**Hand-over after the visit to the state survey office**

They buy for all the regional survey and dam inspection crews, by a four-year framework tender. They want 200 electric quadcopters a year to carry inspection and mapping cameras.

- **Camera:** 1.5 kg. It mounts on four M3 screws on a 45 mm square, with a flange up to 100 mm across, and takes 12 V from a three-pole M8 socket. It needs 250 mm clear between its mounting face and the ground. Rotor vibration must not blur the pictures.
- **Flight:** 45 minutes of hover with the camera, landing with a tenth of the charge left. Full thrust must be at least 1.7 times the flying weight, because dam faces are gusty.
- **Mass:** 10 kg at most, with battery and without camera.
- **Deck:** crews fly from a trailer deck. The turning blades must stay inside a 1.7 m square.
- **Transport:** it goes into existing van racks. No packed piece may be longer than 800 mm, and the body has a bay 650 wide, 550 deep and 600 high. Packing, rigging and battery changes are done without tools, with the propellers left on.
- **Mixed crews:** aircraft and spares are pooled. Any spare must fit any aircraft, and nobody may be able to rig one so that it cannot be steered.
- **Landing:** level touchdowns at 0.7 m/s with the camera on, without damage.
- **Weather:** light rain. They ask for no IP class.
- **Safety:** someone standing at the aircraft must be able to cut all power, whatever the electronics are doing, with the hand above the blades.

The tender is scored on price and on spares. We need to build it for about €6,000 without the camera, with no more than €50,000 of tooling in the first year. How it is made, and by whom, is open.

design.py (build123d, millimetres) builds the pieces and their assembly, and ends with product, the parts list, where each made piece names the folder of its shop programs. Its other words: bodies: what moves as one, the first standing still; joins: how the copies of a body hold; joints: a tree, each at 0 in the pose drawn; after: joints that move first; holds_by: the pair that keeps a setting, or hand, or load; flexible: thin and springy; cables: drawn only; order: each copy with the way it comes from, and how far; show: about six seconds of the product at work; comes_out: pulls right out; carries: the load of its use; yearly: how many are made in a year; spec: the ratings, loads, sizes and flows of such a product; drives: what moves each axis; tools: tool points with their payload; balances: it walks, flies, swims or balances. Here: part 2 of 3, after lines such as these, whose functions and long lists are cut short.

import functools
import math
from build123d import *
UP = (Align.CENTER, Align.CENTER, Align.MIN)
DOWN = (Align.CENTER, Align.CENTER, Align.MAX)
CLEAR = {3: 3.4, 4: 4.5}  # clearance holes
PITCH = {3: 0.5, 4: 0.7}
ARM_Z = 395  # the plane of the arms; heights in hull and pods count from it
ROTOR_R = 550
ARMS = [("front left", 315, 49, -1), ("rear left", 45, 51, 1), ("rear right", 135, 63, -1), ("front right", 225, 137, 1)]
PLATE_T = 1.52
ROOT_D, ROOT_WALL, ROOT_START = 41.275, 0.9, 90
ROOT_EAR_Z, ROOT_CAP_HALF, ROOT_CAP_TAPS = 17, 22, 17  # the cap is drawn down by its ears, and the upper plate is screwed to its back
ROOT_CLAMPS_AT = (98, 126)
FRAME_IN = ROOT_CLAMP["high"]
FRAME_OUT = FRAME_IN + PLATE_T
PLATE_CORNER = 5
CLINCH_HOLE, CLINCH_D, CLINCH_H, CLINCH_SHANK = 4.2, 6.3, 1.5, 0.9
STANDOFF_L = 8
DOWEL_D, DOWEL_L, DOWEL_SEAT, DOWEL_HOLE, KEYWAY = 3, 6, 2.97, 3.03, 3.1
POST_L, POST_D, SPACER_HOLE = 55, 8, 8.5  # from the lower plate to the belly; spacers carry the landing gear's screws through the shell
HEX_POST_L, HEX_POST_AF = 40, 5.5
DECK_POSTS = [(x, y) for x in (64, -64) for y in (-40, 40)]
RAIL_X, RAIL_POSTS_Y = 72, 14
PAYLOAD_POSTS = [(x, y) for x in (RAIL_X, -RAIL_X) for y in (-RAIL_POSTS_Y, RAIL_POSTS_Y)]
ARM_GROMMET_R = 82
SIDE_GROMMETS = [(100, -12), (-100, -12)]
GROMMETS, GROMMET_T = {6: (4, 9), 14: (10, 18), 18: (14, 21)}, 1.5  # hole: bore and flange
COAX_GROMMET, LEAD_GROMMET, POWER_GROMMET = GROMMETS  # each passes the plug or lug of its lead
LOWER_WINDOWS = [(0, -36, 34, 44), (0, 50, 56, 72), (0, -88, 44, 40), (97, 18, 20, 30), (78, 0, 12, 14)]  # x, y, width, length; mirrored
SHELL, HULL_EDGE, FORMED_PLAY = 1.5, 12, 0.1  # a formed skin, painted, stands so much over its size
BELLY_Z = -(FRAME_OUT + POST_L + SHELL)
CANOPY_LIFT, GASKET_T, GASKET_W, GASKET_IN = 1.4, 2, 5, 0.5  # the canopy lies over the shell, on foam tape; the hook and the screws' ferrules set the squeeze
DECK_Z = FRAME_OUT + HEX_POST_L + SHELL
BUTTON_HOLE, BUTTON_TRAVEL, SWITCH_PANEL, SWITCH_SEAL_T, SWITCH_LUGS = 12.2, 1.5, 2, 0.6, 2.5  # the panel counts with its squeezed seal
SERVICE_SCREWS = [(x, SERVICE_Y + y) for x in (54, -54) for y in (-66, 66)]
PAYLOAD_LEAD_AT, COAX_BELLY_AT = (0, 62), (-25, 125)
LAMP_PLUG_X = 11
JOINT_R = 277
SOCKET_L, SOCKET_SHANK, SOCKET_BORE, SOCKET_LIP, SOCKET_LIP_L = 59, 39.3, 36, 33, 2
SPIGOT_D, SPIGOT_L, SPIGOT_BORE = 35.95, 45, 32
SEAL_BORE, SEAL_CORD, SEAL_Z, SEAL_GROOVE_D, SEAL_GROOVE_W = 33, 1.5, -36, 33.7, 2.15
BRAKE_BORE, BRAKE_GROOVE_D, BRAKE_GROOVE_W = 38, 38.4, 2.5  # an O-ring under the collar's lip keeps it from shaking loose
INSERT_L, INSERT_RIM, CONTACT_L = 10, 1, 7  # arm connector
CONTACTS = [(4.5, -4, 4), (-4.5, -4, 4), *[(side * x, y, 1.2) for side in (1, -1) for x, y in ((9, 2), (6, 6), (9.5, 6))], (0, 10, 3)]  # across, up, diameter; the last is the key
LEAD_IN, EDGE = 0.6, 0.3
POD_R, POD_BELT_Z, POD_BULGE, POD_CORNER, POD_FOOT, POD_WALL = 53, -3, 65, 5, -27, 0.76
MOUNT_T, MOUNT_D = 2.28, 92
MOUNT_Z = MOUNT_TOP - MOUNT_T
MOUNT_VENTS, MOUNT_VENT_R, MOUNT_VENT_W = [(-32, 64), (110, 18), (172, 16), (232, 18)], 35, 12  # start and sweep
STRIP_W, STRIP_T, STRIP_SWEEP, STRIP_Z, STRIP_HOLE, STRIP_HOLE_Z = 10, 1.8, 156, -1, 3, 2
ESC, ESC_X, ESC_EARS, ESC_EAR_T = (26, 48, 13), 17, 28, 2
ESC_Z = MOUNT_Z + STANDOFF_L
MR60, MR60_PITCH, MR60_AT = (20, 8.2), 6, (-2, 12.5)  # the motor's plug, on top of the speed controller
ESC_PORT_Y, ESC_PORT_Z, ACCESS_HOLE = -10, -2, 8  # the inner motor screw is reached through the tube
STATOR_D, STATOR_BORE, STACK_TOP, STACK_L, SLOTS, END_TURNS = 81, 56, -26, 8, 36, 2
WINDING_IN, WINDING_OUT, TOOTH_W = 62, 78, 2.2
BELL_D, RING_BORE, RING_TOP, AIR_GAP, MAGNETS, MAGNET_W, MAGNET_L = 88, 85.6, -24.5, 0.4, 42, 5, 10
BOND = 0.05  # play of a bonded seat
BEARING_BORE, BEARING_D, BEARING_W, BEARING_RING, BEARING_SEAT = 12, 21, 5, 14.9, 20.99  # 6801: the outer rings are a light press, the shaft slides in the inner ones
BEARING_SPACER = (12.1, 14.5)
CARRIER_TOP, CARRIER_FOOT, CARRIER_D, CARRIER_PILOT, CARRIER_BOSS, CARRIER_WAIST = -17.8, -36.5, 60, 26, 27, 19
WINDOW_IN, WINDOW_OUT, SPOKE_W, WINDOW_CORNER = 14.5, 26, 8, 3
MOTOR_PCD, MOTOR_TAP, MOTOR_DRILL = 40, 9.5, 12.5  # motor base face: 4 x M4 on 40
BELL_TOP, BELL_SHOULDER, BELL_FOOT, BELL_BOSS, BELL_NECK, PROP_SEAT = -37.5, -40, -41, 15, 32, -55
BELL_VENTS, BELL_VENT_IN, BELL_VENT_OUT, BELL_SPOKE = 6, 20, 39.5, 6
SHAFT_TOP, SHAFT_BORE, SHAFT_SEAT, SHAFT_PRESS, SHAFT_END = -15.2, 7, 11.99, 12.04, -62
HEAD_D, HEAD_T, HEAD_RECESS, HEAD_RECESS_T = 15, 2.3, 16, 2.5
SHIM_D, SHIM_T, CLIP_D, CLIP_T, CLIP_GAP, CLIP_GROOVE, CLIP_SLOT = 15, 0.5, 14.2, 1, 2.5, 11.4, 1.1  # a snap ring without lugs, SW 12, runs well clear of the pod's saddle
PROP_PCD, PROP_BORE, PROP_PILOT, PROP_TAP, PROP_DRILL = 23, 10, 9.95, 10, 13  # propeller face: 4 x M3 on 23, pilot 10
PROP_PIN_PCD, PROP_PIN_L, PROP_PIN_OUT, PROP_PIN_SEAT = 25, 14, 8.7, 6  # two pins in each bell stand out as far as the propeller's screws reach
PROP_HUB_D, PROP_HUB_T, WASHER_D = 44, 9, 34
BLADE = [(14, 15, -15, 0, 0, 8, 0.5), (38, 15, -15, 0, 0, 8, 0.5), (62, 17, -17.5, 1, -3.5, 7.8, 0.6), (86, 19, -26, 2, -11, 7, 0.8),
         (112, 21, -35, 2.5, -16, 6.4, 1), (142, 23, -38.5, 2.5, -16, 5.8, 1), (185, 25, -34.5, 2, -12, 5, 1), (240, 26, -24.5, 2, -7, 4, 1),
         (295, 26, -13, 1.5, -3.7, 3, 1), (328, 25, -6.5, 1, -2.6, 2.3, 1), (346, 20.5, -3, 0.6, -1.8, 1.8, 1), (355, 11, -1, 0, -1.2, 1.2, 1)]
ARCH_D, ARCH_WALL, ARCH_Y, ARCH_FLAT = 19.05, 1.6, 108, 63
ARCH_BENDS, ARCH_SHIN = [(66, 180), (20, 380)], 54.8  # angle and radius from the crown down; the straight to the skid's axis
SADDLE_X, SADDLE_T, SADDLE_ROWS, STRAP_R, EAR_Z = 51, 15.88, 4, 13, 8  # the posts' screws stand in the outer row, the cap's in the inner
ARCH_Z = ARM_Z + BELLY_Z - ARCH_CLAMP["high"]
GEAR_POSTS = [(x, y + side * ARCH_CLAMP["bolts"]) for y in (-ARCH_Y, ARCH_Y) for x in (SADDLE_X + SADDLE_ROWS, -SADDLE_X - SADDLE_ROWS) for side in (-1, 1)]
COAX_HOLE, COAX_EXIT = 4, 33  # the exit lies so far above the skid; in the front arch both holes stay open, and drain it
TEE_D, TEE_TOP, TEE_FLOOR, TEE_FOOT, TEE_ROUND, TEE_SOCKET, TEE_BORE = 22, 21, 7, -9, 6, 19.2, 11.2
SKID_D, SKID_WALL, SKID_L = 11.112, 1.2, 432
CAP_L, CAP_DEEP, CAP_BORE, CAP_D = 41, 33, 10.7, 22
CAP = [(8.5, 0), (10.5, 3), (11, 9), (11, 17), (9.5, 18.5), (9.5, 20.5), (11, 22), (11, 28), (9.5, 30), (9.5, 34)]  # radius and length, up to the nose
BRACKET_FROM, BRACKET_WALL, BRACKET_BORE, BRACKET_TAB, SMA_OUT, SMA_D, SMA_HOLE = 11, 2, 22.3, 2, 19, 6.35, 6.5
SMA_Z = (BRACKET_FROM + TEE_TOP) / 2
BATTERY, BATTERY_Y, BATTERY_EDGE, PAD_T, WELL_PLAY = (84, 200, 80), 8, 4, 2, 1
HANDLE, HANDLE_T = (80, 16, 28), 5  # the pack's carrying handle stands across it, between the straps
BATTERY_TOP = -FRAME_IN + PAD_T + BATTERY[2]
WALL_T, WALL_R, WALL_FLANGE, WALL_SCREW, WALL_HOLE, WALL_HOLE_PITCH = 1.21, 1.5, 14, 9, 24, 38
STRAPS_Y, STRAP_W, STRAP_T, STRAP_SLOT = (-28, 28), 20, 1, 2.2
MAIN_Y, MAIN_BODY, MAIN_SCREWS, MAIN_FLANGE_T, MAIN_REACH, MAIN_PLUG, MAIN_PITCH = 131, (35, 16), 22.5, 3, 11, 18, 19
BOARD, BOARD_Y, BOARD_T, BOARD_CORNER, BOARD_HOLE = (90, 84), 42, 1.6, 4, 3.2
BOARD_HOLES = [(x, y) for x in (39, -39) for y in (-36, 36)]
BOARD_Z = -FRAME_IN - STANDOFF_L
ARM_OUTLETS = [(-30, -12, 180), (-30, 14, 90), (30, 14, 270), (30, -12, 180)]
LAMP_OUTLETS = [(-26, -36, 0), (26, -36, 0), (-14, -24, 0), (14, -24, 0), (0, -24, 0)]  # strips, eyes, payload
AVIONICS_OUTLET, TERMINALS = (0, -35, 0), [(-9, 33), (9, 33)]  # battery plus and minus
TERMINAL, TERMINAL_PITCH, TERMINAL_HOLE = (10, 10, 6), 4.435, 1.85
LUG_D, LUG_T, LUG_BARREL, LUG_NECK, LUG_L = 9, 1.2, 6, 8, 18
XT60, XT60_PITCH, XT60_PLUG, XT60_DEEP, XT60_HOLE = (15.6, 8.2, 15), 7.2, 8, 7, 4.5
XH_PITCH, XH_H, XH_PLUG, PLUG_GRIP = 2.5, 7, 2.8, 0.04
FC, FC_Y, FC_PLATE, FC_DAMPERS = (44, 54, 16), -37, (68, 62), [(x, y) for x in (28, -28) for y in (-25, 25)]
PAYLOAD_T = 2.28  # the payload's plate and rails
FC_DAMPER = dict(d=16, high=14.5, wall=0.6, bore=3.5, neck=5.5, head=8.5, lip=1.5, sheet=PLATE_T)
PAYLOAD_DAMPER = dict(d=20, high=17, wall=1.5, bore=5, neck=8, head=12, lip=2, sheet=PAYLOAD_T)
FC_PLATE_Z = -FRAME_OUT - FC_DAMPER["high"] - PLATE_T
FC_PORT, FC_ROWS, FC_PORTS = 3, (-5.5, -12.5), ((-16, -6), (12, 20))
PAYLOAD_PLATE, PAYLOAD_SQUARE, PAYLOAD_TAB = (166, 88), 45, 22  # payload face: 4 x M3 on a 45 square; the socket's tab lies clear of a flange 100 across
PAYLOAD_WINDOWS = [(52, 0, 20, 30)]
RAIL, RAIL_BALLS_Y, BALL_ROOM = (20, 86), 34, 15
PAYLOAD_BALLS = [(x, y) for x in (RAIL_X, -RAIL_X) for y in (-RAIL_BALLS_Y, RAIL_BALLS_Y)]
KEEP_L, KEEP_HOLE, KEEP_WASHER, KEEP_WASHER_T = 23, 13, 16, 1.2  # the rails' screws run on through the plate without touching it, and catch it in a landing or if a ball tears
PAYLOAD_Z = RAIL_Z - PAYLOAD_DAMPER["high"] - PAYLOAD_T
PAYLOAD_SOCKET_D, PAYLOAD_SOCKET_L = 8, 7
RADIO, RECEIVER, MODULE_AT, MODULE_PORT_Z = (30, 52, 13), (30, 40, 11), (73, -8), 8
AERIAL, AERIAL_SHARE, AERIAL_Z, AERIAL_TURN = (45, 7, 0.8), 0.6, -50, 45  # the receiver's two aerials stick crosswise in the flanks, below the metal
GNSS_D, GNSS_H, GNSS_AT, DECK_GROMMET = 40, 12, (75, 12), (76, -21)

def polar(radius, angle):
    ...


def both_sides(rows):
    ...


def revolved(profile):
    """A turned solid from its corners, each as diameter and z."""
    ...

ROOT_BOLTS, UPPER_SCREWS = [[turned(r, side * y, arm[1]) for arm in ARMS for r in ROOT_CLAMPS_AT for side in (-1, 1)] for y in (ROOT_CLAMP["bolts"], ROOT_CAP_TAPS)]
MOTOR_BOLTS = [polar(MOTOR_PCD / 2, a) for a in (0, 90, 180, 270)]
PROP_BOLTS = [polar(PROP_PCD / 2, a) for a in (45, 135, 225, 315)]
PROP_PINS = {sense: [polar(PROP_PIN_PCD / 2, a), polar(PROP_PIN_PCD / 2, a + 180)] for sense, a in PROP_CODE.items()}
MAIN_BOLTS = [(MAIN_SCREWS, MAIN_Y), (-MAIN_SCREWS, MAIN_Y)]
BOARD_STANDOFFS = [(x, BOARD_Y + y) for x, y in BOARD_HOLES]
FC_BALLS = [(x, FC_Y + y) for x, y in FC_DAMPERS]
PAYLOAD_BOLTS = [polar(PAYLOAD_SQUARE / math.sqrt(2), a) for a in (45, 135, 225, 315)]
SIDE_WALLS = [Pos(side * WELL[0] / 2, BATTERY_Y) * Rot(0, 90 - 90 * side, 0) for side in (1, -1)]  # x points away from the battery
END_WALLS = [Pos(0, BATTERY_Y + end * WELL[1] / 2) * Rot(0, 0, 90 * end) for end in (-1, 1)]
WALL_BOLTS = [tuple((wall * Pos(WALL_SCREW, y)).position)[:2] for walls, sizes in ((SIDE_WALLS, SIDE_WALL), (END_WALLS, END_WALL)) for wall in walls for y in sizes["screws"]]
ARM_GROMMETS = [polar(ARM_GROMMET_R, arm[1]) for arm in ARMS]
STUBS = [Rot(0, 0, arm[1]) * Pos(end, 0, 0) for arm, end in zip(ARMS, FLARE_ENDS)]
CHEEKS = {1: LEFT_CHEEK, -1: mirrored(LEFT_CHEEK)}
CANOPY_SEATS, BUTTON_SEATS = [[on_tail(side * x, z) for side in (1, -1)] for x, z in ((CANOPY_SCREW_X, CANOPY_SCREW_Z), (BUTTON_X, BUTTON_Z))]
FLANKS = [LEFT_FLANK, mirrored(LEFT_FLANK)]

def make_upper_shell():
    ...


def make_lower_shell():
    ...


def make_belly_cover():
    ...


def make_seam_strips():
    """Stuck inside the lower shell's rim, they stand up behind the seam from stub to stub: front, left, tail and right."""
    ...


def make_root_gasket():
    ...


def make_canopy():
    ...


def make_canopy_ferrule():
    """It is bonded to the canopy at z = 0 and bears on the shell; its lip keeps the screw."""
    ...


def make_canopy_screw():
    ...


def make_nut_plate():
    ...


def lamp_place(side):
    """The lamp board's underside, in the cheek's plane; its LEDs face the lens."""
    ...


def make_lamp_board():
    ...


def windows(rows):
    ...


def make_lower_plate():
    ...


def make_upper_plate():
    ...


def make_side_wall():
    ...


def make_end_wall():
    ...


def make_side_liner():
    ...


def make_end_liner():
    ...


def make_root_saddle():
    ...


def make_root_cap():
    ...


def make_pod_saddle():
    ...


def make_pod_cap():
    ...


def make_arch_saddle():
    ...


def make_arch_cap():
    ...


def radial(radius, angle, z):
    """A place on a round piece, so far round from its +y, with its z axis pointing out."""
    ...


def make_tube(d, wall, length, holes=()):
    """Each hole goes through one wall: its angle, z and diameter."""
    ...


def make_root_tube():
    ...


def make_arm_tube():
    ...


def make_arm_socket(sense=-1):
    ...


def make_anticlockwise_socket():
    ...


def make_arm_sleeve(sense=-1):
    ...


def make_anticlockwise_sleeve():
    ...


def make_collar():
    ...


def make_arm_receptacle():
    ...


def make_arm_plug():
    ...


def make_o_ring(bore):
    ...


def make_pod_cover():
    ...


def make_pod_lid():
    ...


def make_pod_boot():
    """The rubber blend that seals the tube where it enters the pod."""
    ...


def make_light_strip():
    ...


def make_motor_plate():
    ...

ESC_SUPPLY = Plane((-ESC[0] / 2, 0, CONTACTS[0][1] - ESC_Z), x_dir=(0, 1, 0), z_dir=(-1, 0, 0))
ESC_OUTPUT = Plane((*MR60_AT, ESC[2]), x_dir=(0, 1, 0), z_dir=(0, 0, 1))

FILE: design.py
def make_speed_controller():
    """With its sockets for supply and motor, and the latched plug of the command lead."""
    with BuildPart() as esc:
        with BuildSketch():
            SlotOverall(2 * ESC_EARS + 7, 7, rotation=90)
            with Locations((0, ESC_EARS), (0, -ESC_EARS)):
                Circle(CLEAR[3] / 2, mode=Mode.SUBTRACT)
        extrude(amount=ESC_EAR_T)
        with BuildSketch():
            RectangleRounded(*ESC[:2], 2)
        extrude(amount=ESC[2])
        with Locations([(0, -3 - 3.5 * k, ESC[2]) for k in range(6)]):
            Box(ESC[0], 2, 4, align=DOWN, mode=Mode.SUBTRACT)
        for seat, size in ((ESC_SUPPLY, XT60), (ESC_OUTPUT, MR60)):
            extrude(seat * keyed_body(size[0] - 2, size[1] - 2), XT60_DEEP, dir=-seat.z_dir, mode=Mode.SUBTRACT)
        with Locations((-ESC[0] / 2, ESC_PORT_Y, ESC_PORT_Z - ESC_Z)):
            Box(2 * FC_PORT, 3.5, 6)
    return esc.part


# ======== Motor and propeller

def spoked_windows(inner, outer, count, spoke):
    with BuildSketch() as cut:
        Circle(outer)
        Circle(inner, mode=Mode.SUBTRACT)
        with PolarLocations(outer / 2, count):
            Rectangle(outer + 2, spoke, mode=Mode.SUBTRACT)
        fillet(cut.vertices(), WINDOW_CORNER)
    return cut.sketch


def tapped(places, z, d, deep, drilled, way):
    """Blind tapped holes into the face at z, at the thread's major diameter, each with the tap drill's end below."""
    core = d - PITCH[d]
    hole = revolved([(0, 0), (d, 0), (d, way * deep), (core, way * deep), (core, way * (drilled - 0.18 * core)), (0, way * drilled)])
    return [Pos(x, y, z) * hole for x, y in places]


STACK_FOOT = STACK_TOP - STACK_L
BEARINGS_Z = (CARRIER_TOP - BEARING_W, CARRIER_FOOT)


def make_stator_carrier():
    seat, upper, lower = STATOR_BORE - BOND, CARRIER_TOP - BEARING_W, CARRIER_FOOT + BEARING_W
    with BuildPart() as carrier:
        add(revolved([(BEARING_SEAT + 2 * EDGE, CARRIER_TOP), (CARRIER_PILOT - 2 * EDGE, CARRIER_TOP), (CARRIER_PILOT, CARRIER_TOP - EDGE), (CARRIER_PILOT, MOUNT_Z),
                      (CARRIER_D, MOUNT_Z), (CARRIER_D, STACK_TOP), (seat, STACK_TOP), (seat, STACK_FOOT + LEAD_IN), (seat - 2 * LEAD_IN, STACK_FOOT),
                      (CARRIER_BOSS, STACK_FOOT), (CARRIER_BOSS, CARRIER_FOOT), (BEARING_SEAT + 2 * EDGE, CARRIER_FOOT), (BEARING_SEAT, CARRIER_FOOT + EDGE),
                      (BEARING_SEAT, lower), (CARRIER_WAIST, lower), (CARRIER_WAIST, upper), (BEARING_SEAT, upper), (BEARING_SEAT, CARRIER_TOP - EDGE)]))
        extrude(Plane.XY.offset(MOUNT_Z) * spoked_windows(WINDOW_IN, WINDOW_OUT, 4, SPOKE_W), STACK_FOOT - MOUNT_Z, mode=Mode.SUBTRACT)
        add(tapped(MOTOR_BOLTS, MOUNT_Z, 4, MOTOR_TAP, MOTOR_DRILL, -1), mode=Mode.SUBTRACT)
    return carrier.part


def make_bell(sense):
    seat, recess = RING_BORE - BOND, PROP_SEAT + HEAD_RECESS_T
    with BuildPart() as bell:
        add(revolved([(BEARING_BORE, CARRIER_FOOT), (BELL_BOSS, CARRIER_FOOT), (BELL_BOSS, BELL_TOP), (seat - 2 * EDGE, BELL_TOP), (seat, BELL_TOP - EDGE),
                      (seat, BELL_SHOULDER), (BELL_D, BELL_SHOULDER), (BELL_D, BELL_FOOT + EDGE), (BELL_D - 2 * EDGE, BELL_FOOT),
                      (BELL_NECK + 3, BELL_FOOT), (BELL_NECK, BELL_FOOT - 1.5), (BELL_NECK, PROP_SEAT + EDGE), (BELL_NECK - 2 * EDGE, PROP_SEAT),
                      (HEAD_RECESS, PROP_SEAT), (HEAD_RECESS, recess), (BEARING_BORE + 2 * EDGE, recess), (BEARING_BORE, recess + EDGE)]))
        extrude(Plane.XY.offset(BELL_TOP) * spoked_windows(BELL_VENT_IN, BELL_VENT_OUT, BELL_VENTS, BELL_SPOKE), BELL_FOOT - BELL_TOP, mode=Mode.SUBTRACT)
        add(tapped(PROP_BOLTS, PROP_SEAT, 3, PROP_TAP, PROP_DRILL, 1), mode=Mode.SUBTRACT)
        pin_hole = revolved([(0, 0), (DOWEL_SEAT, 0), (DOWEL_SEAT, PROP_PIN_SEAT), (0, PROP_PIN_SEAT + 0.18 * DOWEL_SEAT)])
        add([Pos(x, y, PROP_SEAT) * pin_hole for x, y in PROP_PINS[sense]], mode=Mode.SUBTRACT)
    return bell.part


def make_clockwise_bell():
    return make_bell(-1)


def make_anticlockwise_bell():
    return make_bell(1)


HEAD_Z = PROP_SEAT + HEAD_RECESS_T
CLIP_Z = CARRIER_TOP + SHIM_T


def make_rotor_shaft():
    return revolved([(SHAFT_BORE, SHAFT_TOP), (SHAFT_SEAT - 2 * EDGE, SHAFT_TOP), (SHAFT_SEAT, SHAFT_TOP - EDGE),
                     (SHAFT_SEAT, CLIP_Z + CLIP_SLOT), (CLIP_GROOVE, CLIP_Z + CLIP_SLOT), (CLIP_GROOVE, CLIP_Z), (SHAFT_SEAT, CLIP_Z),
                     (SHAFT_SEAT, CARRIER_FOOT - 0.5), (SHAFT_PRESS, CARRIER_FOOT - 1), (SHAFT_PRESS, HEAD_Z), (HEAD_D, HEAD_Z), (HEAD_D, HEAD_Z - HEAD_T),
                     (PROP_PILOT, HEAD_Z - HEAD_T), (PROP_PILOT, SHAFT_END + LEAD_IN), (PROP_PILOT - 2 * LEAD_IN, SHAFT_END), (SHAFT_BORE, SHAFT_END)])


@functools.cache
def make_stator_stack():
    with BuildPart() as stack:
        with BuildSketch(Plane.XY.offset(STACK_FOOT)):
            Circle(STATOR_D / 2)
            Circle(WINDING_OUT / 2 + 0.2, mode=Mode.SUBTRACT)
            with PolarLocations(STATOR_D / 2, SLOTS, 180 / SLOTS):
                Rectangle(5, 1.4, mode=Mode.SUBTRACT)
            with PolarLocations((WINDING_IN + WINDING_OUT) / 4, SLOTS):
                Rectangle((WINDING_OUT - WINDING_IN) / 2 + 1.4, TOOTH_W)
            Circle(WINDING_IN / 2 - 0.2)
            Circle(STATOR_BORE / 2, mode=Mode.SUBTRACT)
        extrude(amount=STACK_L)
    return stack.part


def make_stator_windings():
    with BuildPart() as coils:
        with BuildSketch(Plane.XY.offset(STACK_FOOT - END_TURNS)):
            Circle(WINDING_OUT / 2)
            with PolarLocations(WINDING_OUT / 2, SLOTS, 180 / SLOTS):
                Rectangle(12, 0.8, mode=Mode.SUBTRACT)
            Circle(WINDING_IN / 2, mode=Mode.SUBTRACT)
        extrude(amount=STACK_L + 2 * END_TURNS)
        with BuildSketch(Plane.XY.offset(STACK_FOOT)):
            with PolarLocations((WINDING_IN + WINDING_OUT) / 4, SLOTS):
                Rectangle(12, TOOTH_W)
        extrude(amount=STACK_L, mode=Mode.SUBTRACT)
    return coils.part


def make_magnet_ring():
    with BuildPart() as ring:
        add(revolved([(RING_BORE, RING_TOP), (BELL_D, RING_TOP), (BELL_D, BELL_SHOULDER), (RING_BORE, BELL_SHOULDER)]))
        with Locations((0, 0, STACK_TOP - STACK_L / 2)):
            with PolarLocations(STATOR_D / 2 + AIR_GAP, MAGNETS):
                Box(2.1, MAGNET_W, MAGNET_L, align=(Align.MIN, Align.CENTER, Align.CENTER))
    return ring.part


def make_bearing_inner_ring():
    return revolved([(BEARING_BORE, 0), (BEARING_RING, 0), (BEARING_RING, BEARING_W), (BEARING_BORE, BEARING_W)])


def make_bearing_outer_ring():
    """With its balls and shields, which lie 0.3 below the rings' faces."""
    bore, land, top = BEARING_RING + 0.2, BEARING_D - 2.6, BEARING_W
    return revolved([(bore, 0.3), (land, 0.3), (land, 0), (BEARING_D, 0), (BEARING_D, top), (land, top), (land, top - 0.3), (bore, top - 0.3)])


SPACER_L = CARRIER_TOP - CARRIER_FOOT - 2 * BEARING_W


def make_bearing_spacer():
    bore, outside = BEARING_SPACER
    return revolved([(bore, 0), (outside, 0), (outside, SPACER_L), (bore, SPACER_L)])


def make_shim():
    return revolved([(BEARING_BORE + 0.05, 0), (SHIM_D, 0), (SHIM_D, SHIM_T), (BEARING_BORE + 0.05, SHIM_T)])


def make_circlip():
    with BuildPart() as clip:
        with BuildSketch():
            Circle(CLIP_D / 2)
            Circle(CLIP_GROOVE / 2, mode=Mode.SUBTRACT)
            Rectangle(CLIP_GAP, CLIP_D, align=(Align.CENTER, Align.MAX), mode=Mode.SUBTRACT)
        extrude(amount=CLIP_T)
    return clip.part


def blade_section(radius, lead, trail, lead_z, trail_z, thick, slender):
    """A cambered aerofoil with a round nose and a narrow land at its tail."""
    nose, chord = Vector(radius, lead, lead_z), Vector(0, trail - lead, trail_z - lead_z)
    normal = Vector(0, chord.Z, -chord.Y).normalized()
    body = lambda s: math.sqrt(s) * (1 - s) ** slender
    fullest, camber = body(0.5 / (0.5 + slender)), 0.09 * (slender - 0.5) * chord.length
    shares = [1, 0.93, 0.78, 0.58, 0.38, 0.2, 0.08, 0.02]
    point = lambda s, side: nose + chord * s + normal * (4 * camber * s * (1 - s) + side * (thick / 2 * body(s) / fullest + 0.2 * s))
    points = [point(s, 1) for s in shares] + [nose] + [point(s, -1) for s in reversed(shares)]
    knots = [-math.sqrt(s) for s in shares] + [0] + [math.sqrt(s) for s in reversed(shares)]
    return Face(Wire([Edge.make_spline(points, parameters=knots), Edge.make_line(points[-1], points[0])]))


def make_propeller(sense):
    """28 x 9.2 inch; sense 1 lifts when it turns anticlockwise, seen from above."""
    with BuildPart() as blade:
        loft([blade_section(*row) for row in BLADE])
    with BuildPart() as propeller:
        Cylinder(PROP_HUB_D / 2, PROP_HUB_T)
        with PolarLocations(0, 2):
            add(blade.part)
        Hole(PROP_BORE / 2)
        with Locations(PROP_BOLTS + PROP_PINS[sense]):  # the clockwise pair is its own mirror image
            Hole(3.2 / 2)
        if sense < 0:
            mirror(about=Plane.XZ, mode=Mode.REPLACE)
    return propeller.part


def make_propeller_washer():
    with BuildPart() as washer:
        with BuildSketch():
            Circle(WASHER_D / 2)
            Circle(PROP_BORE / 2, mode=Mode.SUBTRACT)
            with Locations(PROP_BOLTS):
                Circle(CLEAR[3] / 2, mode=Mode.SUBTRACT)
        extrude(amount=MOUNT_T)
    return washer.part


# ======== Landing gear

@functools.cache
def leg_line():
    """The arch's centre line from the middle of its crown down to the skid's axis at +x, in the plane y = 0."""
    with BuildLine(Plane.XZ) as line:
        last = Line((0, 0), (ARCH_FLAT, 0))
        for angle, radius in ARCH_BENDS:
            last = JernArc(last @ 1, last % 1, radius, -angle)
        Line(last @ 1, last @ 1 + (last % 1) * ARCH_SHIN)
    return line.wire()


def foot_place(side):
    """On the skid's axis, with z up along the leg."""
    foot, down = leg_line() @ 1, leg_line() % 1
    return Plane((side * foot.X, 0, foot.Z), x_dir=(-down.Z, 0, side * down.X), z_dir=(-side * down.X, 0, -down.Z)).location


def coax_holes():
    """In the side of the crown, where bending doesn't stress it, and on the inner side of one foot."""
    return [Pos(COAX_BELLY_AT[0], ARCH_D / 2, 0) * Rot(-90, 0, 0), foot_place(-1) * Pos(ARCH_D / 2, 0, COAX_EXIT) * Rot(0, 90, 0)]


def make_arch():
    leg = leg_line().trim(0, 1 - TEE_FLOOR / leg_line().length)
    with BuildPart() as arch:
        with BuildSketch(Plane.YZ):
            Circle(ARCH_D / 2)
            Circle(ARCH_D / 2 - ARCH_WALL, mode=Mode.SUBTRACT)
        sweep(path=leg)
        mirror(about=Plane.YZ)
        with Locations(coax_holes()):
            Hole(COAX_HOLE / 2, 3)
    return arch.part


def make_skid():
    return make_tube(SKID_D, SKID_WALL, SKID_L)


def make_skid_tee():
    with BuildPart() as tee:
        add(revolved([(0, TEE_FOOT), (TEE_D, TEE_FOOT), (TEE_D, TEE_TOP - EDGE), (TEE_D - 2 * EDGE, TEE_TOP), (TEE_SOCKET + 2 * EDGE, TEE_TOP),
                      (TEE_SOCKET, TEE_TOP - EDGE), (TEE_SOCKET, TEE_FLOOR), (0, TEE_FLOOR)]))
        fillet(tee.edges().filter_by(GeomType.CIRCLE).sort_by(Axis.Z)[0], TEE_ROUND)
        with Locations(Plane.XZ):
            Hole(TEE_BORE / 2)
    return tee.part


def make_skid_cap():
    with BuildPart() as cap:
        with BuildSketch(Plane.XZ):
            with BuildLine():
                side = Polyline((0, CAP_L), (0, CAP_DEEP), (CAP_BORE / 2, CAP_DEEP), (CAP_BORE / 2, LEAD_IN), (CAP_BORE / 2 + LEAD_IN, 0), *CAP)
                TangentArc((0, CAP_L), CAP[-1], tangent=(1, 0))
            make_face()
        revolve(axis=Axis.Z)
    return cap.part


def make_antenna_bracket():
    high = TEE_TOP - BRACKET_FROM
    with BuildPart() as bracket:
        with BuildSketch(Plane.XY.offset(BRACKET_FROM)):
            Circle(TEE_D / 2 + BRACKET_WALL)
            Rectangle(BRACKET_TAB, SMA_OUT + high / 2, align=(Align.CENTER, Align.MAX))
            Circle(BRACKET_BORE / 2, mode=Mode.SUBTRACT)
        extrude(amount=high)
        with Locations(Plane((0, -SMA_OUT, SMA_Z), z_dir=(1, 0, 0))):
            Hole(SMA_HOLE / 2, BRACKET_TAB)
    return bracket.part


def make_coax_grommet():
    return revolved([(2, 1), (6, 1), (6, 0), (COAX_HOLE + 0.2, 0), (COAX_HOLE + 0.2, -2), (2, -2)])


def make_sma_jack():
    """Bulkhead jack, 1/4-36; it seats on z = 0 with its thread toward -z."""
    with BuildPart() as jack:
        with BuildSketch():
            RegularPolygon(4, 6, major_radius=False)
        extrude(amount=3)
        Cylinder(1.8, 11, align=UP)
        Cylinder(SMA_D / 2, 11, align=DOWN)
        with Locations((0, 0, -11)):
            Hole(2.3, 2)
    return jack.part


def make_hex_nut(across, bore, high):
    with BuildPart() as nut:
        with BuildSketch():
            RegularPolygon(across / 2, 6, major_radius=False)
            Circle(bore / 2, mode=Mode.SUBTRACT)
        extrude(amount=high)
    return nut.part


# ======== Battery, boards, avionics and payload face

def make_battery():
    with BuildPart() as pack:
        Box(*BATTERY, align=UP)
        fillet(pack.edges(), BATTERY_EDGE)
        with BuildSketch(Plane.XZ):
            with Locations((0, BATTERY[2])):
                RectangleRounded(HANDLE[0], 2 * HANDLE[2], 2 * HANDLE_T)
                RectangleRounded(HANDLE[0] - 2 * HANDLE_T, 2 * (HANDLE[2] - HANDLE_T), HANDLE_T, mode=Mode.SUBTRACT)
        extrude(amount=HANDLE[1] / 2, both=True)
    return pack.part


def make_battery_pad():
    with BuildPart() as pad:
        with BuildSketch():
            RectangleRounded(BATTERY[0] - 4, BATTERY[1] - 4, PLATE_CORNER)
            add(windows([(0, y - BATTERY_Y, wide, long) for x, y, wide, long in LOWER_WINDOWS[:2]]), mode=Mode.SUBTRACT)
            with Locations([(x, y - BATTERY_Y) for x, y in FC_BALLS]):
                Circle(FC_DAMPER["head"] / 2 + 0.5, mode=Mode.SUBTRACT)
        extrude(amount=PAD_T)
    return pad.part


def make_battery_strap():
    high = BATTERY_TOP + FRAME_OUT
    with BuildPart() as strap:
        with BuildSketch(Plane.XZ) as loop:
            Rectangle(BATTERY[0], high, align=(Align.CENTER, Align.MIN))
            fillet(loop.vertices().group_by(Axis.Y)[-1], BATTERY_EDGE)
            inside = loop.sketch_local
            offset(amount=STRAP_T)
            add(inside, mode=Mode.SUBTRACT)
            with Locations((0, high + STRAP_T)):
                Rectangle(60, STRAP_T, align=(Align.CENTER, Align.MIN))
        extrude(amount=STRAP_W / 2, both=True)
    return strap.part


def keyed_body(long, wide):
    """The outline of a power plug: two corners are cut off, so that it goes in one way only."""
    with BuildSketch() as outline:
        Rectangle(long, wide)
        chamfer(outline.vertices().group_by(Axis.X)[0], wide / 3.5)
    return outline.sketch


def make_battery_socket():
    with BuildPart() as socket:
        with BuildSketch():
            RectangleRounded(2 * MAIN_SCREWS + 7, MAIN_BODY[1] + 3, 3)
            with Locations((MAIN_SCREWS, 0), (-MAIN_SCREWS, 0)):
                Circle(CLEAR[3] / 2, mode=Mode.SUBTRACT)
        extrude(amount=MAIN_FLANGE_T)
        with BuildSketch():
            RectangleRounded(*MAIN_BODY, 1)
        extrude(amount=MAIN_REACH, both=True)
        extrude(Plane.XY.offset(MAIN_REACH) * keyed_body(MAIN_BODY[0] - 3, MAIN_BODY[1] - 3), -10, mode=Mode.SUBTRACT)
    return socket.part


def make_battery_plug():
    with BuildPart() as plug:
        extrude(keyed_body(MAIN_BODY[0] - 3 + PLUG_GRIP, MAIN_BODY[1] - 3 + PLUG_GRIP), -10)
        extrude(keyed_body(*MAIN_BODY), MAIN_PLUG)
    return plug.part


def make_power_socket():
    with BuildPart() as socket:
        extrude(keyed_body(*XT60[:2]), XT60[2])
        extrude(Plane.XY.offset(XT60[2]) * keyed_body(XT60[0] - 2, XT60[1] - 2), -XT60_DEEP, mode=Mode.SUBTRACT)
    return socket.part


def make_power_plug(size=XT60):
    with BuildPart() as plug:
        extrude(keyed_body(size[0] - 2 + PLUG_GRIP, size[1] - 2 + PLUG_GRIP), -XT60_DEEP)
        extrude(keyed_body(*size[:2]), XT60_PLUG)
    return plug.part


def make_battery_terminal():
    with BuildPart() as terminal:
        Box(*TERMINAL, align=UP)
        Hole(4 / 2)
    return terminal.part


def make_battery_lug():
    """Its tongue lies on z = 0, and the lead leaves along +y."""
    with BuildPart() as lug:
        with BuildSketch():
            Circle(LUG_D / 2)
            Rectangle(LUG_BARREL, LUG_NECK + LUG_T, align=(Align.CENTER, Align.MIN))
            Circle(4.3 / 2, mode=Mode.SUBTRACT)
        extrude(amount=LUG_T)
        with Locations(Plane((0, LUG_NECK, LUG_BARREL / 2 + EDGE), z_dir=(0, 1, 0))):
            Cylinder(LUG_BARREL / 2, LUG_L - LUG_NECK, align=UP)
    return lug.part


def make_xh_header(poles):
    with BuildPart() as header:
        Box(XH_PITCH * poles + 2.4, 5.8, XH_H, align=UP)
        with Locations((0, 0, XH_H)):
            Box(XH_PITCH * poles + 0.8, 4.2, 5, align=DOWN, mode=Mode.SUBTRACT)
    return header.part


def make_xh_plug(poles):
    with BuildPart() as plug:
        Box(XH_PITCH * poles + 0.8, 4.2 + PLUG_GRIP, 5, align=DOWN)
        Box(XH_PITCH * poles + 2.3, 5.6, XH_PLUG, align=UP)
    return plug.part


def make_power_board():
    with BuildPart() as board:
        with BuildSketch():
            RectangleRounded(*BOARD, BOARD_CORNER)
            with Locations(BOARD_HOLES):
                Circle(BOARD_HOLE / 2, mode=Mode.SUBTRACT)
            with Locations([Location((x, y), turn) for x, y, turn in ARM_OUTLETS]):
                with GridLocations(XT60_PITCH, 0, 2, 1):
                    Circle(XT60_HOLE / 2, mode=Mode.SUBTRACT)
            with Locations(TERMINALS):
                with GridLocations(TERMINAL_PITCH, TERMINAL_PITCH, 3, 3):
                    Circle(TERMINAL_HOLE / 2, mode=Mode.SUBTRACT)
        extrude(amount=BOARD_T)
    return board.part


def make_controller_plate():
    with BuildPart() as plate:
        with BuildSketch():
            RectangleRounded(*FC_PLATE, PLATE_CORNER)
            RectangleRounded(FC[0] - 20, FC[1] - 20, PLATE_CORNER, mode=Mode.SUBTRACT)
            with Locations(FC_DAMPERS):
                Circle(FC_DAMPER["neck"] / 2, mode=Mode.SUBTRACT)
        extrude(amount=PLATE_T)
    return plate.part


def make_payload_rail():
    with BuildPart() as rail:
        with BuildSketch():
            RectangleRounded(*RAIL, PLATE_CORNER)
            for d, y in ((CLEAR[4], RAIL_POSTS_Y), (PAYLOAD_DAMPER["neck"], RAIL_BALLS_Y)):
                with Locations((0, y), (0, -y)):
                    Circle(d / 2, mode=Mode.SUBTRACT)
        extrude(amount=PAYLOAD_T)
    return rail.part


def make_payload_plate():
    with BuildPart() as plate:
        with BuildSketch() as outline:
            Rectangle(*PAYLOAD_PLATE)
            Rectangle(PAYLOAD_TAB, PAYLOAD_LEAD_AT[1] + PAYLOAD_TAB / 2, align=(Align.CENTER, Align.MIN))
            fillet(outline.vertices(), PLATE_CORNER)
            add(windows(PAYLOAD_WINDOWS), mode=Mode.SUBTRACT)
            for d, places in ((PAYLOAD_DAMPER["neck"], PAYLOAD_BALLS), (KEEP_HOLE, PAYLOAD_POSTS), (CLINCH_HOLE, PAYLOAD_BOLTS), (PAYLOAD_SOCKET_D + 0.3, [PAYLOAD_LEAD_AT])):
                with Locations(places):
                    Circle(d / 2, mode=Mode.SUBTRACT)
        extrude(amount=PAYLOAD_T)
    return plate.part


def make_payload_socket():
    return revolved([(0, PAYLOAD_SOCKET_L), (PAYLOAD_SOCKET_D, PAYLOAD_SOCKET_L), (PAYLOAD_SOCKET_D, 0), (11, 0), (11, -2), (9, -2), (9, -8), (6.5, -8), (6.5, -2), (0, -2)])


def make_module(size, ports):
    """A cased unit on its mounting tape; each port is a socket with its latched plug, given by place and size."""
    with BuildPart() as module:
        with BuildSketch():
            RectangleRounded(*size[:2], 3)
        extrude(amount=size[2])
        chamfer(module.edges().group_by(Axis.Z)[-1], 1)
        for spot, box in ports:
            with Locations(spot):
                Box(*box)
    return module.part


def make_flight_controller():
    sides = [((side * FC[0] / 2, y, -z), (2 * FC_PORT, 6.5, 4)) for side in (1, -1) for z, ys in zip(FC_ROWS, FC_PORTS) for y in ys]
    return make_module(FC, sides + [((x, FC[1] / 2, -FC_ROWS[1]), (7, 2 * FC_PORT, 4)) for x in (0, -8)])


def make_radio():
    return make_module(RADIO, [((-RADIO[0] / 2, y, MODULE_PORT_Z), (2 * FC_PORT, 3.5, 4)) for y in (-6, -2)])


def make_receiver():
    return make_module(RECEIVER, [((RECEIVER[0] / 2, y, MODULE_PORT_Z), (2 * FC_PORT, wide, 4)) for y, wide in ((-6, 6), (-0.5, 3))])


def make_receiver_aerial():
    with BuildPart() as aerial:
        Box(*AERIAL, align=DOWN)
    return aerial.part


def make_satellite_receiver():
    with BuildPart() as puck:
        Cylinder(GNSS_D / 2, GNSS_H, align=UP)
        fillet(puck.edges().sort_by(Axis.Z)[-1], 3)
    return puck.part


def make_button_body():
    with BuildPart() as body:
        add(revolved([(0, -18), (10, -18), (10, -12), (12, -12), (12, 0), (14, 0), (14, 0.7), (12.4, 1.5), (9.2, 1.5), (9.2, -2.6), (0, -2.6)]))
        with Locations(both_sides([(SWITCH_LUGS, 0, -18)])):
            Box(0.5, 2.2, 5, align=DOWN)
    return body.part


def make_button_cap():
    return revolved([(0, -1), (9, -1), (9, 1.55), (8.5, 1.8), (0, 1.8)])


def make_switch_seal():
    return revolved([(12, 0), (14, 0), (14, -SWITCH_SEAL_T), (12, -SWITCH_SEAL_T)])


def make_switch_nut():
    with BuildPart() as nut:
        with BuildSketch(Plane.XY.offset(-SWITCH_PANEL)):
            RegularPolygon(14 / 2, 6, major_radius=False)
            Circle(12.08 / 2, mode=Mode.SUBTRACT)
        extrude(amount=-3)
    return nut.part


# ======== Standard parts

def make_screw(d, length, head, high, key, crown):
    with BuildPart() as screw:
        add(revolved([(0, -length), (0.76 * d, -length), (d, 0.12 * d - length), (d, 0), (head, 0), *crown, (0, high)]))
        with BuildSketch(Plane.XY.offset(high)):
            RegularPolygon(key / 2, 6, major_radius=False)
        extrude(amount=-0.55 * high, mode=Mode.SUBTRACT)
    return screw.part


def make_cap_screw(d, length):
    head, key = {3: (5.5, 2.5), 4: (7, 3)}[d]
    return make_screw(d, length, head, d, key, [(head, 0.9 * d), (0.9 * head, d)])


def make_button_screw(d, length):
    head, high = 1.9 * d, 0.55 * d
    return make_screw(d, length, head, high, {3: 2, 4: 2.5}[d], [(head, 0.15 * high), (0.91 * head, 0.4 * high), (0.72 * head, 0.75 * high), (0.46 * head, high)])


def make_tapping_screw():
    with BuildPart() as screw:
        add(revolved([(0, -6.5), (0.4, -6.5), (2.2, -4.7), (2.2, 0), (4.2, 0), (4.2, 1.05), (2.8, 1.8), (0, 1.8)]))
        with Locations((0, 0, 1.8), Location((0, 0, 1.8), (0, 0, 90))):
            Box(2, 0.5, 1, align=DOWN, mode=Mode.SUBTRACT)
    return screw.part


def make_clinch_nut():
    return revolved([(3, -CLINCH_SHANK), (CLINCH_HOLE, -CLINCH_SHANK), (CLINCH_HOLE, 0), (CLINCH_D, 0), (CLINCH_D, CLINCH_H), (3, CLINCH_H)])


def make_clinch_standoff():
    return revolved([(3, 0), (CLINCH_HOLE, 0), (CLINCH_HOLE, STANDOFF_L), (3, STANDOFF_L)])


def make_dowel(long=DOWEL_L):
    return revolved([(0, 0), (DOWEL_D - 2 * EDGE, 0), (DOWEL_D, EDGE), (DOWEL_D, long - EDGE), (DOWEL_D - 2 * EDGE, long), (0, long)])


def make_post():
    return revolved([(4, 0), (POST_D, 0), (POST_D, POST_L), (4, POST_L)])


def make_spacer(outside, long):
    return revolved([(4.3, 0), (outside, 0), (outside, long), (4.3, long)])


def make_grommet(hole):
    (bore, flange), thick = GROMMETS[hole], GROMMET_T
    with BuildPart() as grommet:
        add(revolved([(bore, thick), (flange, thick), (flange, 0), (hole, 0), (hole, -SHELL), (flange, -SHELL), (flange, -SHELL - thick), (bore, -SHELL - thick)]))
        rims = grommet.edges().filter_by(GeomType.CIRCLE).group_by(Axis.Z)
        fillet(rims[0] + rims[-1], 0.3 * thick)
    return grommet.part


def make_damper_rubber(d, high, wall, bore, neck, head, lip, sheet):
    """A hollow ball about the origin, with a neck and a head for the plate at each pole."""
    with BuildPart() as ball:
        with BuildSketch(Plane.XZ):
            Circle(d / 2)
            Rectangle(d, high, mode=Mode.INTERSECT)
            Rectangle(neck, high + 2 * sheet)
            with GridLocations(0, high + 2 * sheet + lip, 1, 2):
                RectangleRounded(head, lip, lip / 3)
            Circle(d / 2 - wall, mode=Mode.SUBTRACT)
            Rectangle(bore, 2 * d, mode=Mode.SUBTRACT)
            split(bisect_by=Plane.YZ)
        revolve(axis=Axis.Z)
    return ball.part


# ======== Places

FLIP = Rot(180, 0, 0)
HULL = Pos(0, 0, ARM_Z)
ARM = [HULL * Rot(0, 0, arm[1]) for arm in ARMS]
POD = [arm * Pos(ROTOR_R, 0, 0) for arm in ARM]
ROTOR = [HULL * Pos(*polar(ROTOR_R, arm[1]), 0) * Rot(0, 0, arm[2]) for arm in ARMS]
AXIAL = Plane.YZ.location  # a piece's z along the arm, its y up
INVERTED = AXIAL * Rot(0, 0, 180)
JOINT = [arm * Pos(JOINT_R, 0, 0) * AXIAL for arm in ARM]
ARCH = [Pos(0, y, ARCH_Z) for y in (-ARCH_Y, ARCH_Y)]
SADDLES = [arch * Rot(0, 0, turn) * Pos(SADDLE_X, 0, 0) for arch in ARCH for turn in (0, 180)]
FEET = [arch * foot_place(side) for side in (1, -1) for arch in ARCH]
SKID = [Pos(foot.position.X, 0, foot.position.Z) for foot in FEET[::2]]
SMA = FEET[3] * Pos(BRACKET_TAB / 2, -SMA_OUT, SMA_Z) * Rot(0, 90, 0)

PCB = HULL * Pos(0, BOARD_Y, BOARD_Z) * Rot(0, 180, 0)
EYES = [HULL * CHEEKS[side].location for side in (1, -1)]
LAMPS = [eye * lamp_place(side) for eye, side in zip(EYES, (1, -1))]
BUTTON, STOP = [HULL * seat.offset(SWITCH_PANEL - SHELL).location for seat in BUTTON_SEATS]
LATCHES = [HULL * seat.offset(CANOPY_LIFT + SHELL).location for seat in CANOPY_SEATS]
AERIALS = [HULL * flank.location * Rot(0, 0, AERIAL_TURN) for flank in FLANKS]
ESCS = [pod * Pos(ESC_X, 0, ESC_Z) for pod in POD]
LINER = Plane.YZ.offset(-PAD_T).location
on_board = lambda x, y, turn: PCB * Pos(x, y, BOARD_T) * Rot(0, 0, turn)
in_hull = lambda places, z: [HULL * Pos(x, y, z) for x, y in places]
in_pods = lambda places, z: [pod * Pos(x, y, z) for pod in POD for x, y in places]
pinned = lambda angle, z, radius: radial(radius - DOWEL_L, angle, z).location
LUGS = [on_board(x, y, 0) * Pos(0, 0, TERMINAL[2]) for x, y in TERMINALS]
XH2 = [on_board(*outlet) for outlet in LAMP_OUTLETS] + [lamp * Pos(-LAMP_PLUG_X, 0, 0) * FLIP for lamp in LAMPS]

# ======== Wiring

POWER_WIRE, BATTERY_WIRE, PHASE_WIRE, SIGNAL_WIRE, LAMP_WIRE, CORE, COAX = 3.5, 5.5, 2.5, 2.5, 2, 1.3, 1.8  # 14, 10 and 16 AWG; three cores; two cores; 26 AWG; RG178
RED, BLACK, GREY, WHITE = "red rubber", "black rubber", "grey plastic", "white plastic"
LOOP_Z, SLACK_Z = -69, -75  # the lowest runs in the belly
SIGNAL_AT, LAMP_FEED_AT = (-7.5, 4), (7.5, 4)  # all four arms have the same pin-out
TWIST_FROM, TWIST_PITCH, TWIST_R, TWIST_TURNS = 272, 68, 9.5, 3  # an arm's leads lie in a loose twist, whose slack lets the speed controller lift out of the pod


def at(place, x=0, y=0, z=0):
    return (place * Pos(x, y, z)).position


def level(point, z):
    return Vector(point.X, point.Y, ARM_Z + z)


def cable(body, d, finish, *way):
    """Straight runs between the corners of the way, which are bent to a little over three diameters."""
    heading = (way[1] - way[0]).normalized()
    through = [(way[0], heading)]
    for corner, onward in zip(way[1:], way[2:]):
        before, heading = heading, (onward - corner).normalized()
        reach = max(3.1 * d * math.tan(math.radians(before.get_angle(heading)) / 2), d)
        through += [(corner - before * reach, before), (corner + heading * reach, heading)]
    through.append((way[-1], heading))
    through = [point for point, last in zip(through, [None] + through) if not last or (point[0] - last[0]).length > 1]
    return {"d": d, "finish": finish, "through": [[body, [round(v, 2) for v in point], [round(v, 3) for v in direction]] for point, direction in through]}


def port(side, y, row):
    return at(HULL, side * (FC[0] / 2 + FC_PORT), FC_Y + y, FC_PLATE_Z + FC_ROWS[row])


def arm_cables(k):
    """From the boards to the receptacle in the root, and from the plug in the arm to the pod."""
    arm, pod, body, side, front = ARM[k], POD[k], f"{ARMS[k][0]} arm", 1 if k < 2 else -1, k in (0, 3)
    inner, outer, esc_face = JOINT_R - SOCKET_L + SOCKET_LIP_L, JOINT_R - SPIGOT_L + INSERT_L, ESC_X - ESC[0] / 2
    root = lambda y, z, lane, back: [at(arm, inner, y, z), at(arm, inner - 30, y, z), at(arm, ROOT_START + 30, lane, back), at(arm, ARM_GROMMET_R + 0.8 - back, lane, back)]
    twist = lambda start: [at(arm, TWIST_FROM + TWIST_PITCH * n / 4, *polar(TWIST_R, start + 90 * n)) for n in range(4 * TWIST_TURNS + 1)]
    spar = lambda y, z: [at(arm, outer, y, z), at(arm, outer + 15, y, z), *twist(math.degrees(math.atan2(z, y)))]
    cables = []
    for (y, z, _), colour in zip(CONTACTS, (RED, BLACK)):
        way, pole = root(y, z, math.copysign(2.1, y), 0), math.copysign(XT60_PITCH / 2, y)
        pin = at(on_board(*ARM_OUTLETS[k]), pole, 0, XT60[2] + XT60_PLUG)
        cables += [cable("frame", POWER_WIRE, colour, *way, level(way[-1], LOOP_Z), level(pin, LOOP_Z), pin),
                   cable(body, POWER_WIRE, colour, *spar(y, z), at(pod, -60, pole, z), at(pod, esc_face - XT60_PLUG, pole, z))]
    way, socket = root(*SIGNAL_AT, -1.4, 3.5), port(side, FC_PORTS[0][0 if front else 1], 0)
    cables += [cable("frame", SIGNAL_WIRE, GREY, *way, level(way[-1], socket.Z - ARM_Z), socket + (side * (12 if front else 24), 0, 0), socket),
               cable(body, SIGNAL_WIRE, GREY, *spar(*SIGNAL_AT), at(pod, -60, ESC_PORT_Y, ESC_PORT_Z), at(pod, esc_face - FC_PORT, ESC_PORT_Y, ESC_PORT_Z))]
    for n in (-1, 0, 1):
        start, end = at(pod, *polar(MOUNT_VENT_R, 18 + 8 * n), STACK_TOP + END_TURNS), at(ESCS[k] * ESC_OUTPUT.location, n * MR60_PITCH, 0, XT60_PLUG)
        cables.append(cable(body, PHASE_WIRE, BLACK, start, level(start, 18.5), level(end, 18.5), end))
    if front:
        way, pin = root(*LAMP_FEED_AT, 1.4, 3.5), at(XH2[k // 3], z=XH_H + XH_PLUG)
        cables += [cable("frame", LAMP_WIRE, WHITE, *way, level(way[-1], -63), level(pin, -63), pin),
                   cable(body, LAMP_WIRE, WHITE, *spar(*LAMP_FEED_AT), at(pod, -60, 0, STRIP_HOLE_Z + 0.4), at(pod, POD_R - 0.2, 0, STRIP_HOLE_Z + 0.4))]
    return cables


def hull_cables():
    here, cables, row = functools.partial(at, HULL), [], FC_PLATE_Z + FC_ROWS[1]
    over_pack = lambda x: [here(x, MAIN_Y - 36, BATTERY_TOP), here(x, MAIN_Y - 36, 76), here(x, MAIN_Y, 76), here(x, MAIN_Y, FRAME_OUT + MAIN_REACH + MAIN_PLUG)]
    for side, lug, colour in zip((1, -1), LUGS, (RED, BLACK)):
        pole, x, barrel = side * MAIN_PITCH / 2, side * 3.5, at(lug, 0, LUG_L, LUG_BARREL / 2 + EDGE)
        cables += [cable("frame", BATTERY_WIRE, colour, *over_pack(pole)),
                   cable("frame", BATTERY_WIRE, colour, here(pole, MAIN_Y, FRAME_OUT - MAIN_REACH), here(pole, MAIN_Y, 6), here(x, MAIN_Y, -14), here(x, MAIN_Y, barrel.Z - ARM_Z), barrel + (0, 8, 0), barrel)]
    for outlet, lamp in zip(XH2[2:4], XH2[5:]):
        for pole, colour in ((-1, RED), (1, BLACK)):
            (pin, end), low = [at(plug, pole * XH_PITCH / 2, 0, XH_H + XH_PLUG) for plug in (outlet, lamp)], -63 + pole * CORE / 2
            behind = end + Plane(lamp).z_dir * 8
            cables.append(cable("frame", CORE, colour, pin, level(pin, low), here(pin.X, -105, low), level(behind, low), behind, end))
    (x, y), tail = SIDE_GROMMETS[0], FC_Y + FC[1] / 2 + FC_PORT
    between_posts = lambda side, lane: [here(side * x, y + lane, row), here(side * (RAIL_X + 10), lane - 2, row), here(side * (RAIL_X - 10), lane - 2, row)]
    into = lambda side, lane, n: [*between_posts(side, lane), port(side, FC_PORTS[1][n], 1) + (side * 14, 0, 0), port(side, FC_PORTS[1][n], 1)]
    module = lambda side, lane, out=0: [here(side * reach, y + lane, FRAME_OUT + MODULE_PORT_Z + out) for reach in (MODULE_AT[0] + RADIO[0] / 2 + FC_PORT, x + out)]
    cables += [cable("frame", SIGNAL_WIRE, GREY, *module(side, -1.5), *into(side, -1.5, 0)) for side in (1, -1)]
    rim = here(*GNSS_AT, DECK_Z + 8.5) + (Vector(DECK_GROMMET) - Vector(GNSS_AT)).normalized() * GNSS_D / 2
    cables.append(cable("frame", SIGNAL_WIRE, BLACK, rim, here(*DECK_GROMMET, DECK_Z + 8.5), here(*DECK_GROMMET, DECK_Z - 10), here(x, y + 1.5, FRAME_OUT + 18), *into(1, 1.5, 1)))
    for aerial, out, low, across in zip(AERIALS, (1, -0.4), (AERIAL_Z, LOOP_Z), ([], [here(side * 84, -78, LOOP_Z) for side in (1, -1)])):
        way = module(1, 3.5, out)
        cables.append(cable("frame", CORE, BLACK, *way, level(way[-1], low + 6), *across, at(aerial, z=-9), at(aerial, z=-AERIAL[2])))
    pin = at(on_board(*AVIONICS_OUTLET), z=XH_H + XH_PLUG)
    cables.append(cable("frame", 3, RED, pin, level(pin, row), here(0, tail, row)))
    # The payload's lead has a loop of slack, so that plate and cover come down far enough to unplug it
    pin, socket = at(XH2[4], z=XH_H + XH_PLUG), here(*PAYLOAD_LEAD_AT, PAYLOAD_Z + PAYLOAD_SOCKET_L)
    cables.append(cable("frame", 3, RED, pin, level(pin, SLACK_Z), level((pin + socket) / 2, SLACK_Z), level((pin + socket) / 2, row), level(socket, row), socket))
    for pole in (1, -1):
        lane = pole * CORE / 2
        beside = lambda x, y, z: here(x + lane, y + lane, z + lane)
        over_edge = lambda switch, side, z: [at(switch, -pole * SWITCH_LUGS, 0, -23), at(switch, -pole * SWITCH_LUGS, 0, -29 + 1.5 * lane), beside(side * 72, 127, FRAME_OUT + 4), beside(side * 72, 127, z)]
        cables += [cable("frame", CORE, GREY, *over_edge(BUTTON, 1, row), beside(66, ARCH_Y, row), beside(30, ARCH_Y, row), beside(8, 30, row), here(8 + lane, 12, row), here(8 + lane, tail, row)),
                   cable("frame", CORE, WHITE, *over_edge(STOP, -1, 2), beside(-20, MAIN_Y + 8, 2), beside(0, MAIN_Y + 5, 2), here(lane, MAIN_Y + 5, FRAME_OUT - MAIN_REACH)),
                   cable("frame", CORE, WHITE, *over_pack(lane))]
    leg = [at(ARCH[1], -p.X, 0, p.Z) for p in (leg_line() @ (n / 14) for n in range(2, 13))]
    cables.append(cable("frame", COAX, "copper", *module(-1, 1.5), here(-x, y + 1.5, -62), here(-88, 72, -62), here(-42, 80, -62), here(*COAX_BELLY_AT, -62), Vector(*COAX_BELLY_AT, ARCH_Z),
                        at(ARCH[1], COAX_BELLY_AT[0]), *leg, at(FEET[3], z=COAX_EXIT), at(FEET[3], 24, 0, COAX_EXIT), at(SMA, z=23), at(SMA, z=11)))
    return cables


if __name__ == "__main__":
    root_saddle, root_cap, pod_saddle, pod_cap = make_root_saddle(), make_root_cap(), make_pod_saddle(), make_pod_cap()
    arch_saddle, arch_cap, root_tube, arm_tube = make_arch_saddle(), make_arch_cap(), make_root_tube(), make_arm_tube()
    socket, sleeve, other_socket, other_sleeve = make_arm_socket(), make_arm_sleeve(), make_anticlockwise_socket(), make_anticlockwise_sleeve()
    collar, receptacle, plug, seal = make_collar(), make_arm_receptacle(), make_arm_plug(), make_o_ring(SEAL_BORE)
    brake, root_gasket, seam_strips, spacer = make_o_ring(BRAKE_BORE), make_root_gasket(), make_seam_strips(), make_spacer(POST_D, SHELL)
    motor_plate, cover, lid, boot, strip, esc = make_motor_plate(), make_pod_cover(), make_pod_lid(), make_pod_boot(), make_light_strip(), make_speed_controller()
    carrier, stack, windings, magnets, shaft = make_stator_carrier(), make_stator_stack(), make_stator_windings(), make_magnet_ring(), make_rotor_shaft()
    bell, other_bell, propeller_pin = make_clockwise_bell(), make_anticlockwise_bell(), make_dowel(PROP_PIN_L)
    inner_ring, outer_ring, shim, circlip, washer = make_bearing_inner_ring(), make_bearing_outer_ring(), make_shim(), make_circlip(), make_propeller_washer()
    clockwise, anticlockwise = make_propeller(-1), make_propeller(1)
    arch, skid, tee, cap, strap, lamp_board, nut_plate = make_arch(), make_skid(), make_skid_tee(), make_skid_cap(), make_battery_strap(), make_lamp_board(), make_nut_plate()
    power_socket, power_plug, header, small_plug = make_power_socket(), make_power_plug(), make_xh_header(2), make_xh_plug(2)
    clinch_nut, standoff, dowel, post, tapping_screw = make_clinch_nut(), make_clinch_standoff(), make_dowel(), make_post(), make_tapping_screw()
    hex_post = make_hex_nut(HEX_POST_AF, 3, HEX_POST_L)
    grommet = {hole: make_grommet(hole) for hole in GROMMETS}
    side_wall, end_wall, side_liner, end_liner, rail = make_side_wall(), make_end_wall(), make_side_liner(), make_end_liner(), make_payload_rail()
    small_damper, large_damper = make_damper_rubber(**FC_DAMPER), make_damper_rubber(**PAYLOAD_DAMPER)
    keep_sleeve, keep_washer, bearing_spacer = make_spacer(POST_D, KEEP_L), make_spacer(KEEP_WASHER, KEEP_WASHER_T), make_bearing_spacer()
    ferrule, thumb_screw, aerial, terminal, lug, motor_plug = make_canopy_ferrule(), make_canopy_screw(), make_receiver_aerial(), make_battery_terminal(), make_battery_lug(), make_power_plug(MR60)
    switch, button, switch_seal, switch_nut = make_button_body(), make_button_cap(), make_switch_seal(), make_switch_nut()
    cap_screw = make_cap_screw(3, 25)
    button_screw = {size: make_button_screw(*size) for size in ((3, 6), (3, 8), (3, 16), (3, 20), (4, 6), (4, 10), (4, 25), (4, 35))}
    assembly = Compound(children=[
        HULL * Pos(0, 0, -FRAME_OUT) * make_lower_plate(),  # Lower plate-1
        HULL * Pos(0, 0, FRAME_IN) * make_upper_plate(),  # Upper plate-1
        *[HULL * place * side_wall for place in SIDE_WALLS],  # Side wall
        *[HULL * place * end_wall for place in END_WALLS],  # End wall
        *[place * clinch_nut for place in in_hull(WALL_BOLTS, WALL_T - FRAME_IN) + [place * FLIP for place in in_hull(WALL_BOLTS, FRAME_IN - WALL_T)]],  # Wall nut
        *[place * button_screw[3, 6] for place in [place * FLIP for place in in_hull(WALL_BOLTS, -FRAME_OUT)] + in_hull(WALL_BOLTS, FRAME_OUT)],  # Wall screw
        *[HULL * Pos(place.position) * Rot(0, 0, turn) * LINER * side_liner for place, turn in zip(SIDE_WALLS, (0, 180))],  # Side liner
        *[HULL * place * LINER * end_liner for place in END_WALLS],  # End liner
        *[arm * Pos(r, 0, 0) * INVERTED * root_saddle for arm in ARM for r in ROOT_CLAMPS_AT],  # Root saddle
        *[place * FLIP * button_screw[3, 8] for place in in_hull(ROOT_BOLTS, -FRAME_OUT)],  # Root saddle screw
        *[arm * Pos(r, 0, 0) * AXIAL * root_cap for arm in ARM for r in ROOT_CLAMPS_AT],  # Root cap
        *[arm * Pos(ROOT_CLAMPS_AT[1], 0, -FRAME_IN) * dowel for arm in ARM],  # Root dowel
        *[arm * Pos(ROOT_START, 0, 0) * INVERTED * root_tube for arm in ARM],  # Root tube
        *[place * FLIP * clinch_nut for place in in_hull(MAIN_BOLTS, FRAME_IN)],  # Socket nut
        *[place * cap_screw for place in in_hull(ROOT_BOLTS, ROOT_EAR_Z)],  # Root cap screw
        *[place * button_screw[3, 8] for place in in_hull(UPPER_SCREWS, FRAME_OUT)],  # Upper plate screw
        *[place * FLIP * standoff for place in in_hull(BOARD_STANDOFFS, -FRAME_IN)],  # Board standoff
        *[place * FLIP * post for place in in_hull(GEAR_POSTS + PAYLOAD_POSTS, -FRAME_OUT)],  # Belly post
        *[place * button_screw[4, 10] for place in in_hull(GEAR_POSTS + PAYLOAD_POSTS, -FRAME_IN)],  # Post screw
        *[place * hex_post for place in in_hull(DECK_POSTS, FRAME_OUT)],  # Deck post
        *[place * FLIP * button_screw[3, 8] for place in in_hull(DECK_POSTS, FRAME_IN)],  # Deck post screw
        *[place * grommet[POWER_GROMMET] for place in in_hull(ARM_GROMMETS, -FRAME_IN)],  # Arm grommet
        *[place * grommet[LEAD_GROMMET] for place in in_hull(SIDE_GROMMETS, -FRAME_IN) + in_hull(SIDE_GROMMETS, FRAME_OUT)],  # Side grommet
        HULL * Pos(0, MAIN_Y, -FRAME_IN) * grommet[POWER_GROMMET],  # Battery grommet-1
        HULL * Pos(*COAX_BELLY_AT, BELLY_Z + SHELL) * grommet[COAX_GROMMET],  # Shell grommet-1
        *[place * grommet[LEAD_GROMMET] for place in in_hull([PAYLOAD_LEAD_AT], BELLY_Z) + in_hull([DECK_GROMMET], DECK_Z)],  # Lead grommet
        HULL * make_upper_shell(),  # Upper shell-1
        HULL * make_lower_shell(),  # Lower shell-1
        HULL * seam_strips[0],  # Front seam strip-1
        HULL * seam_strips[1],  # Left seam strip-1
        HULL * seam_strips[2],  # Tail seam strip-1
        HULL * seam_strips[3],  # Right seam strip-1
        *[HULL * stub * AXIAL * root_gasket for stub in STUBS],  # Root gasket
        HULL * Pos(0, 0, BELLY_Z - SHELL) * make_belly_cover(),  # Belly cover-1
        *[place * Rot(180, 0, 90) * nut_plate for place in in_hull(SERVICE_SCREWS, BELLY_Z + SHELL)],  # Belly nut plate
        *[place * FLIP * button_screw[3, 8] for place in in_hull(SERVICE_SCREWS, BELLY_Z - SHELL)],  # Belly cover screw
        *[place * spacer for place in in_hull(GEAR_POSTS, BELLY_Z)],  # Gear spacer
        HULL * make_canopy(),  # Canopy-1
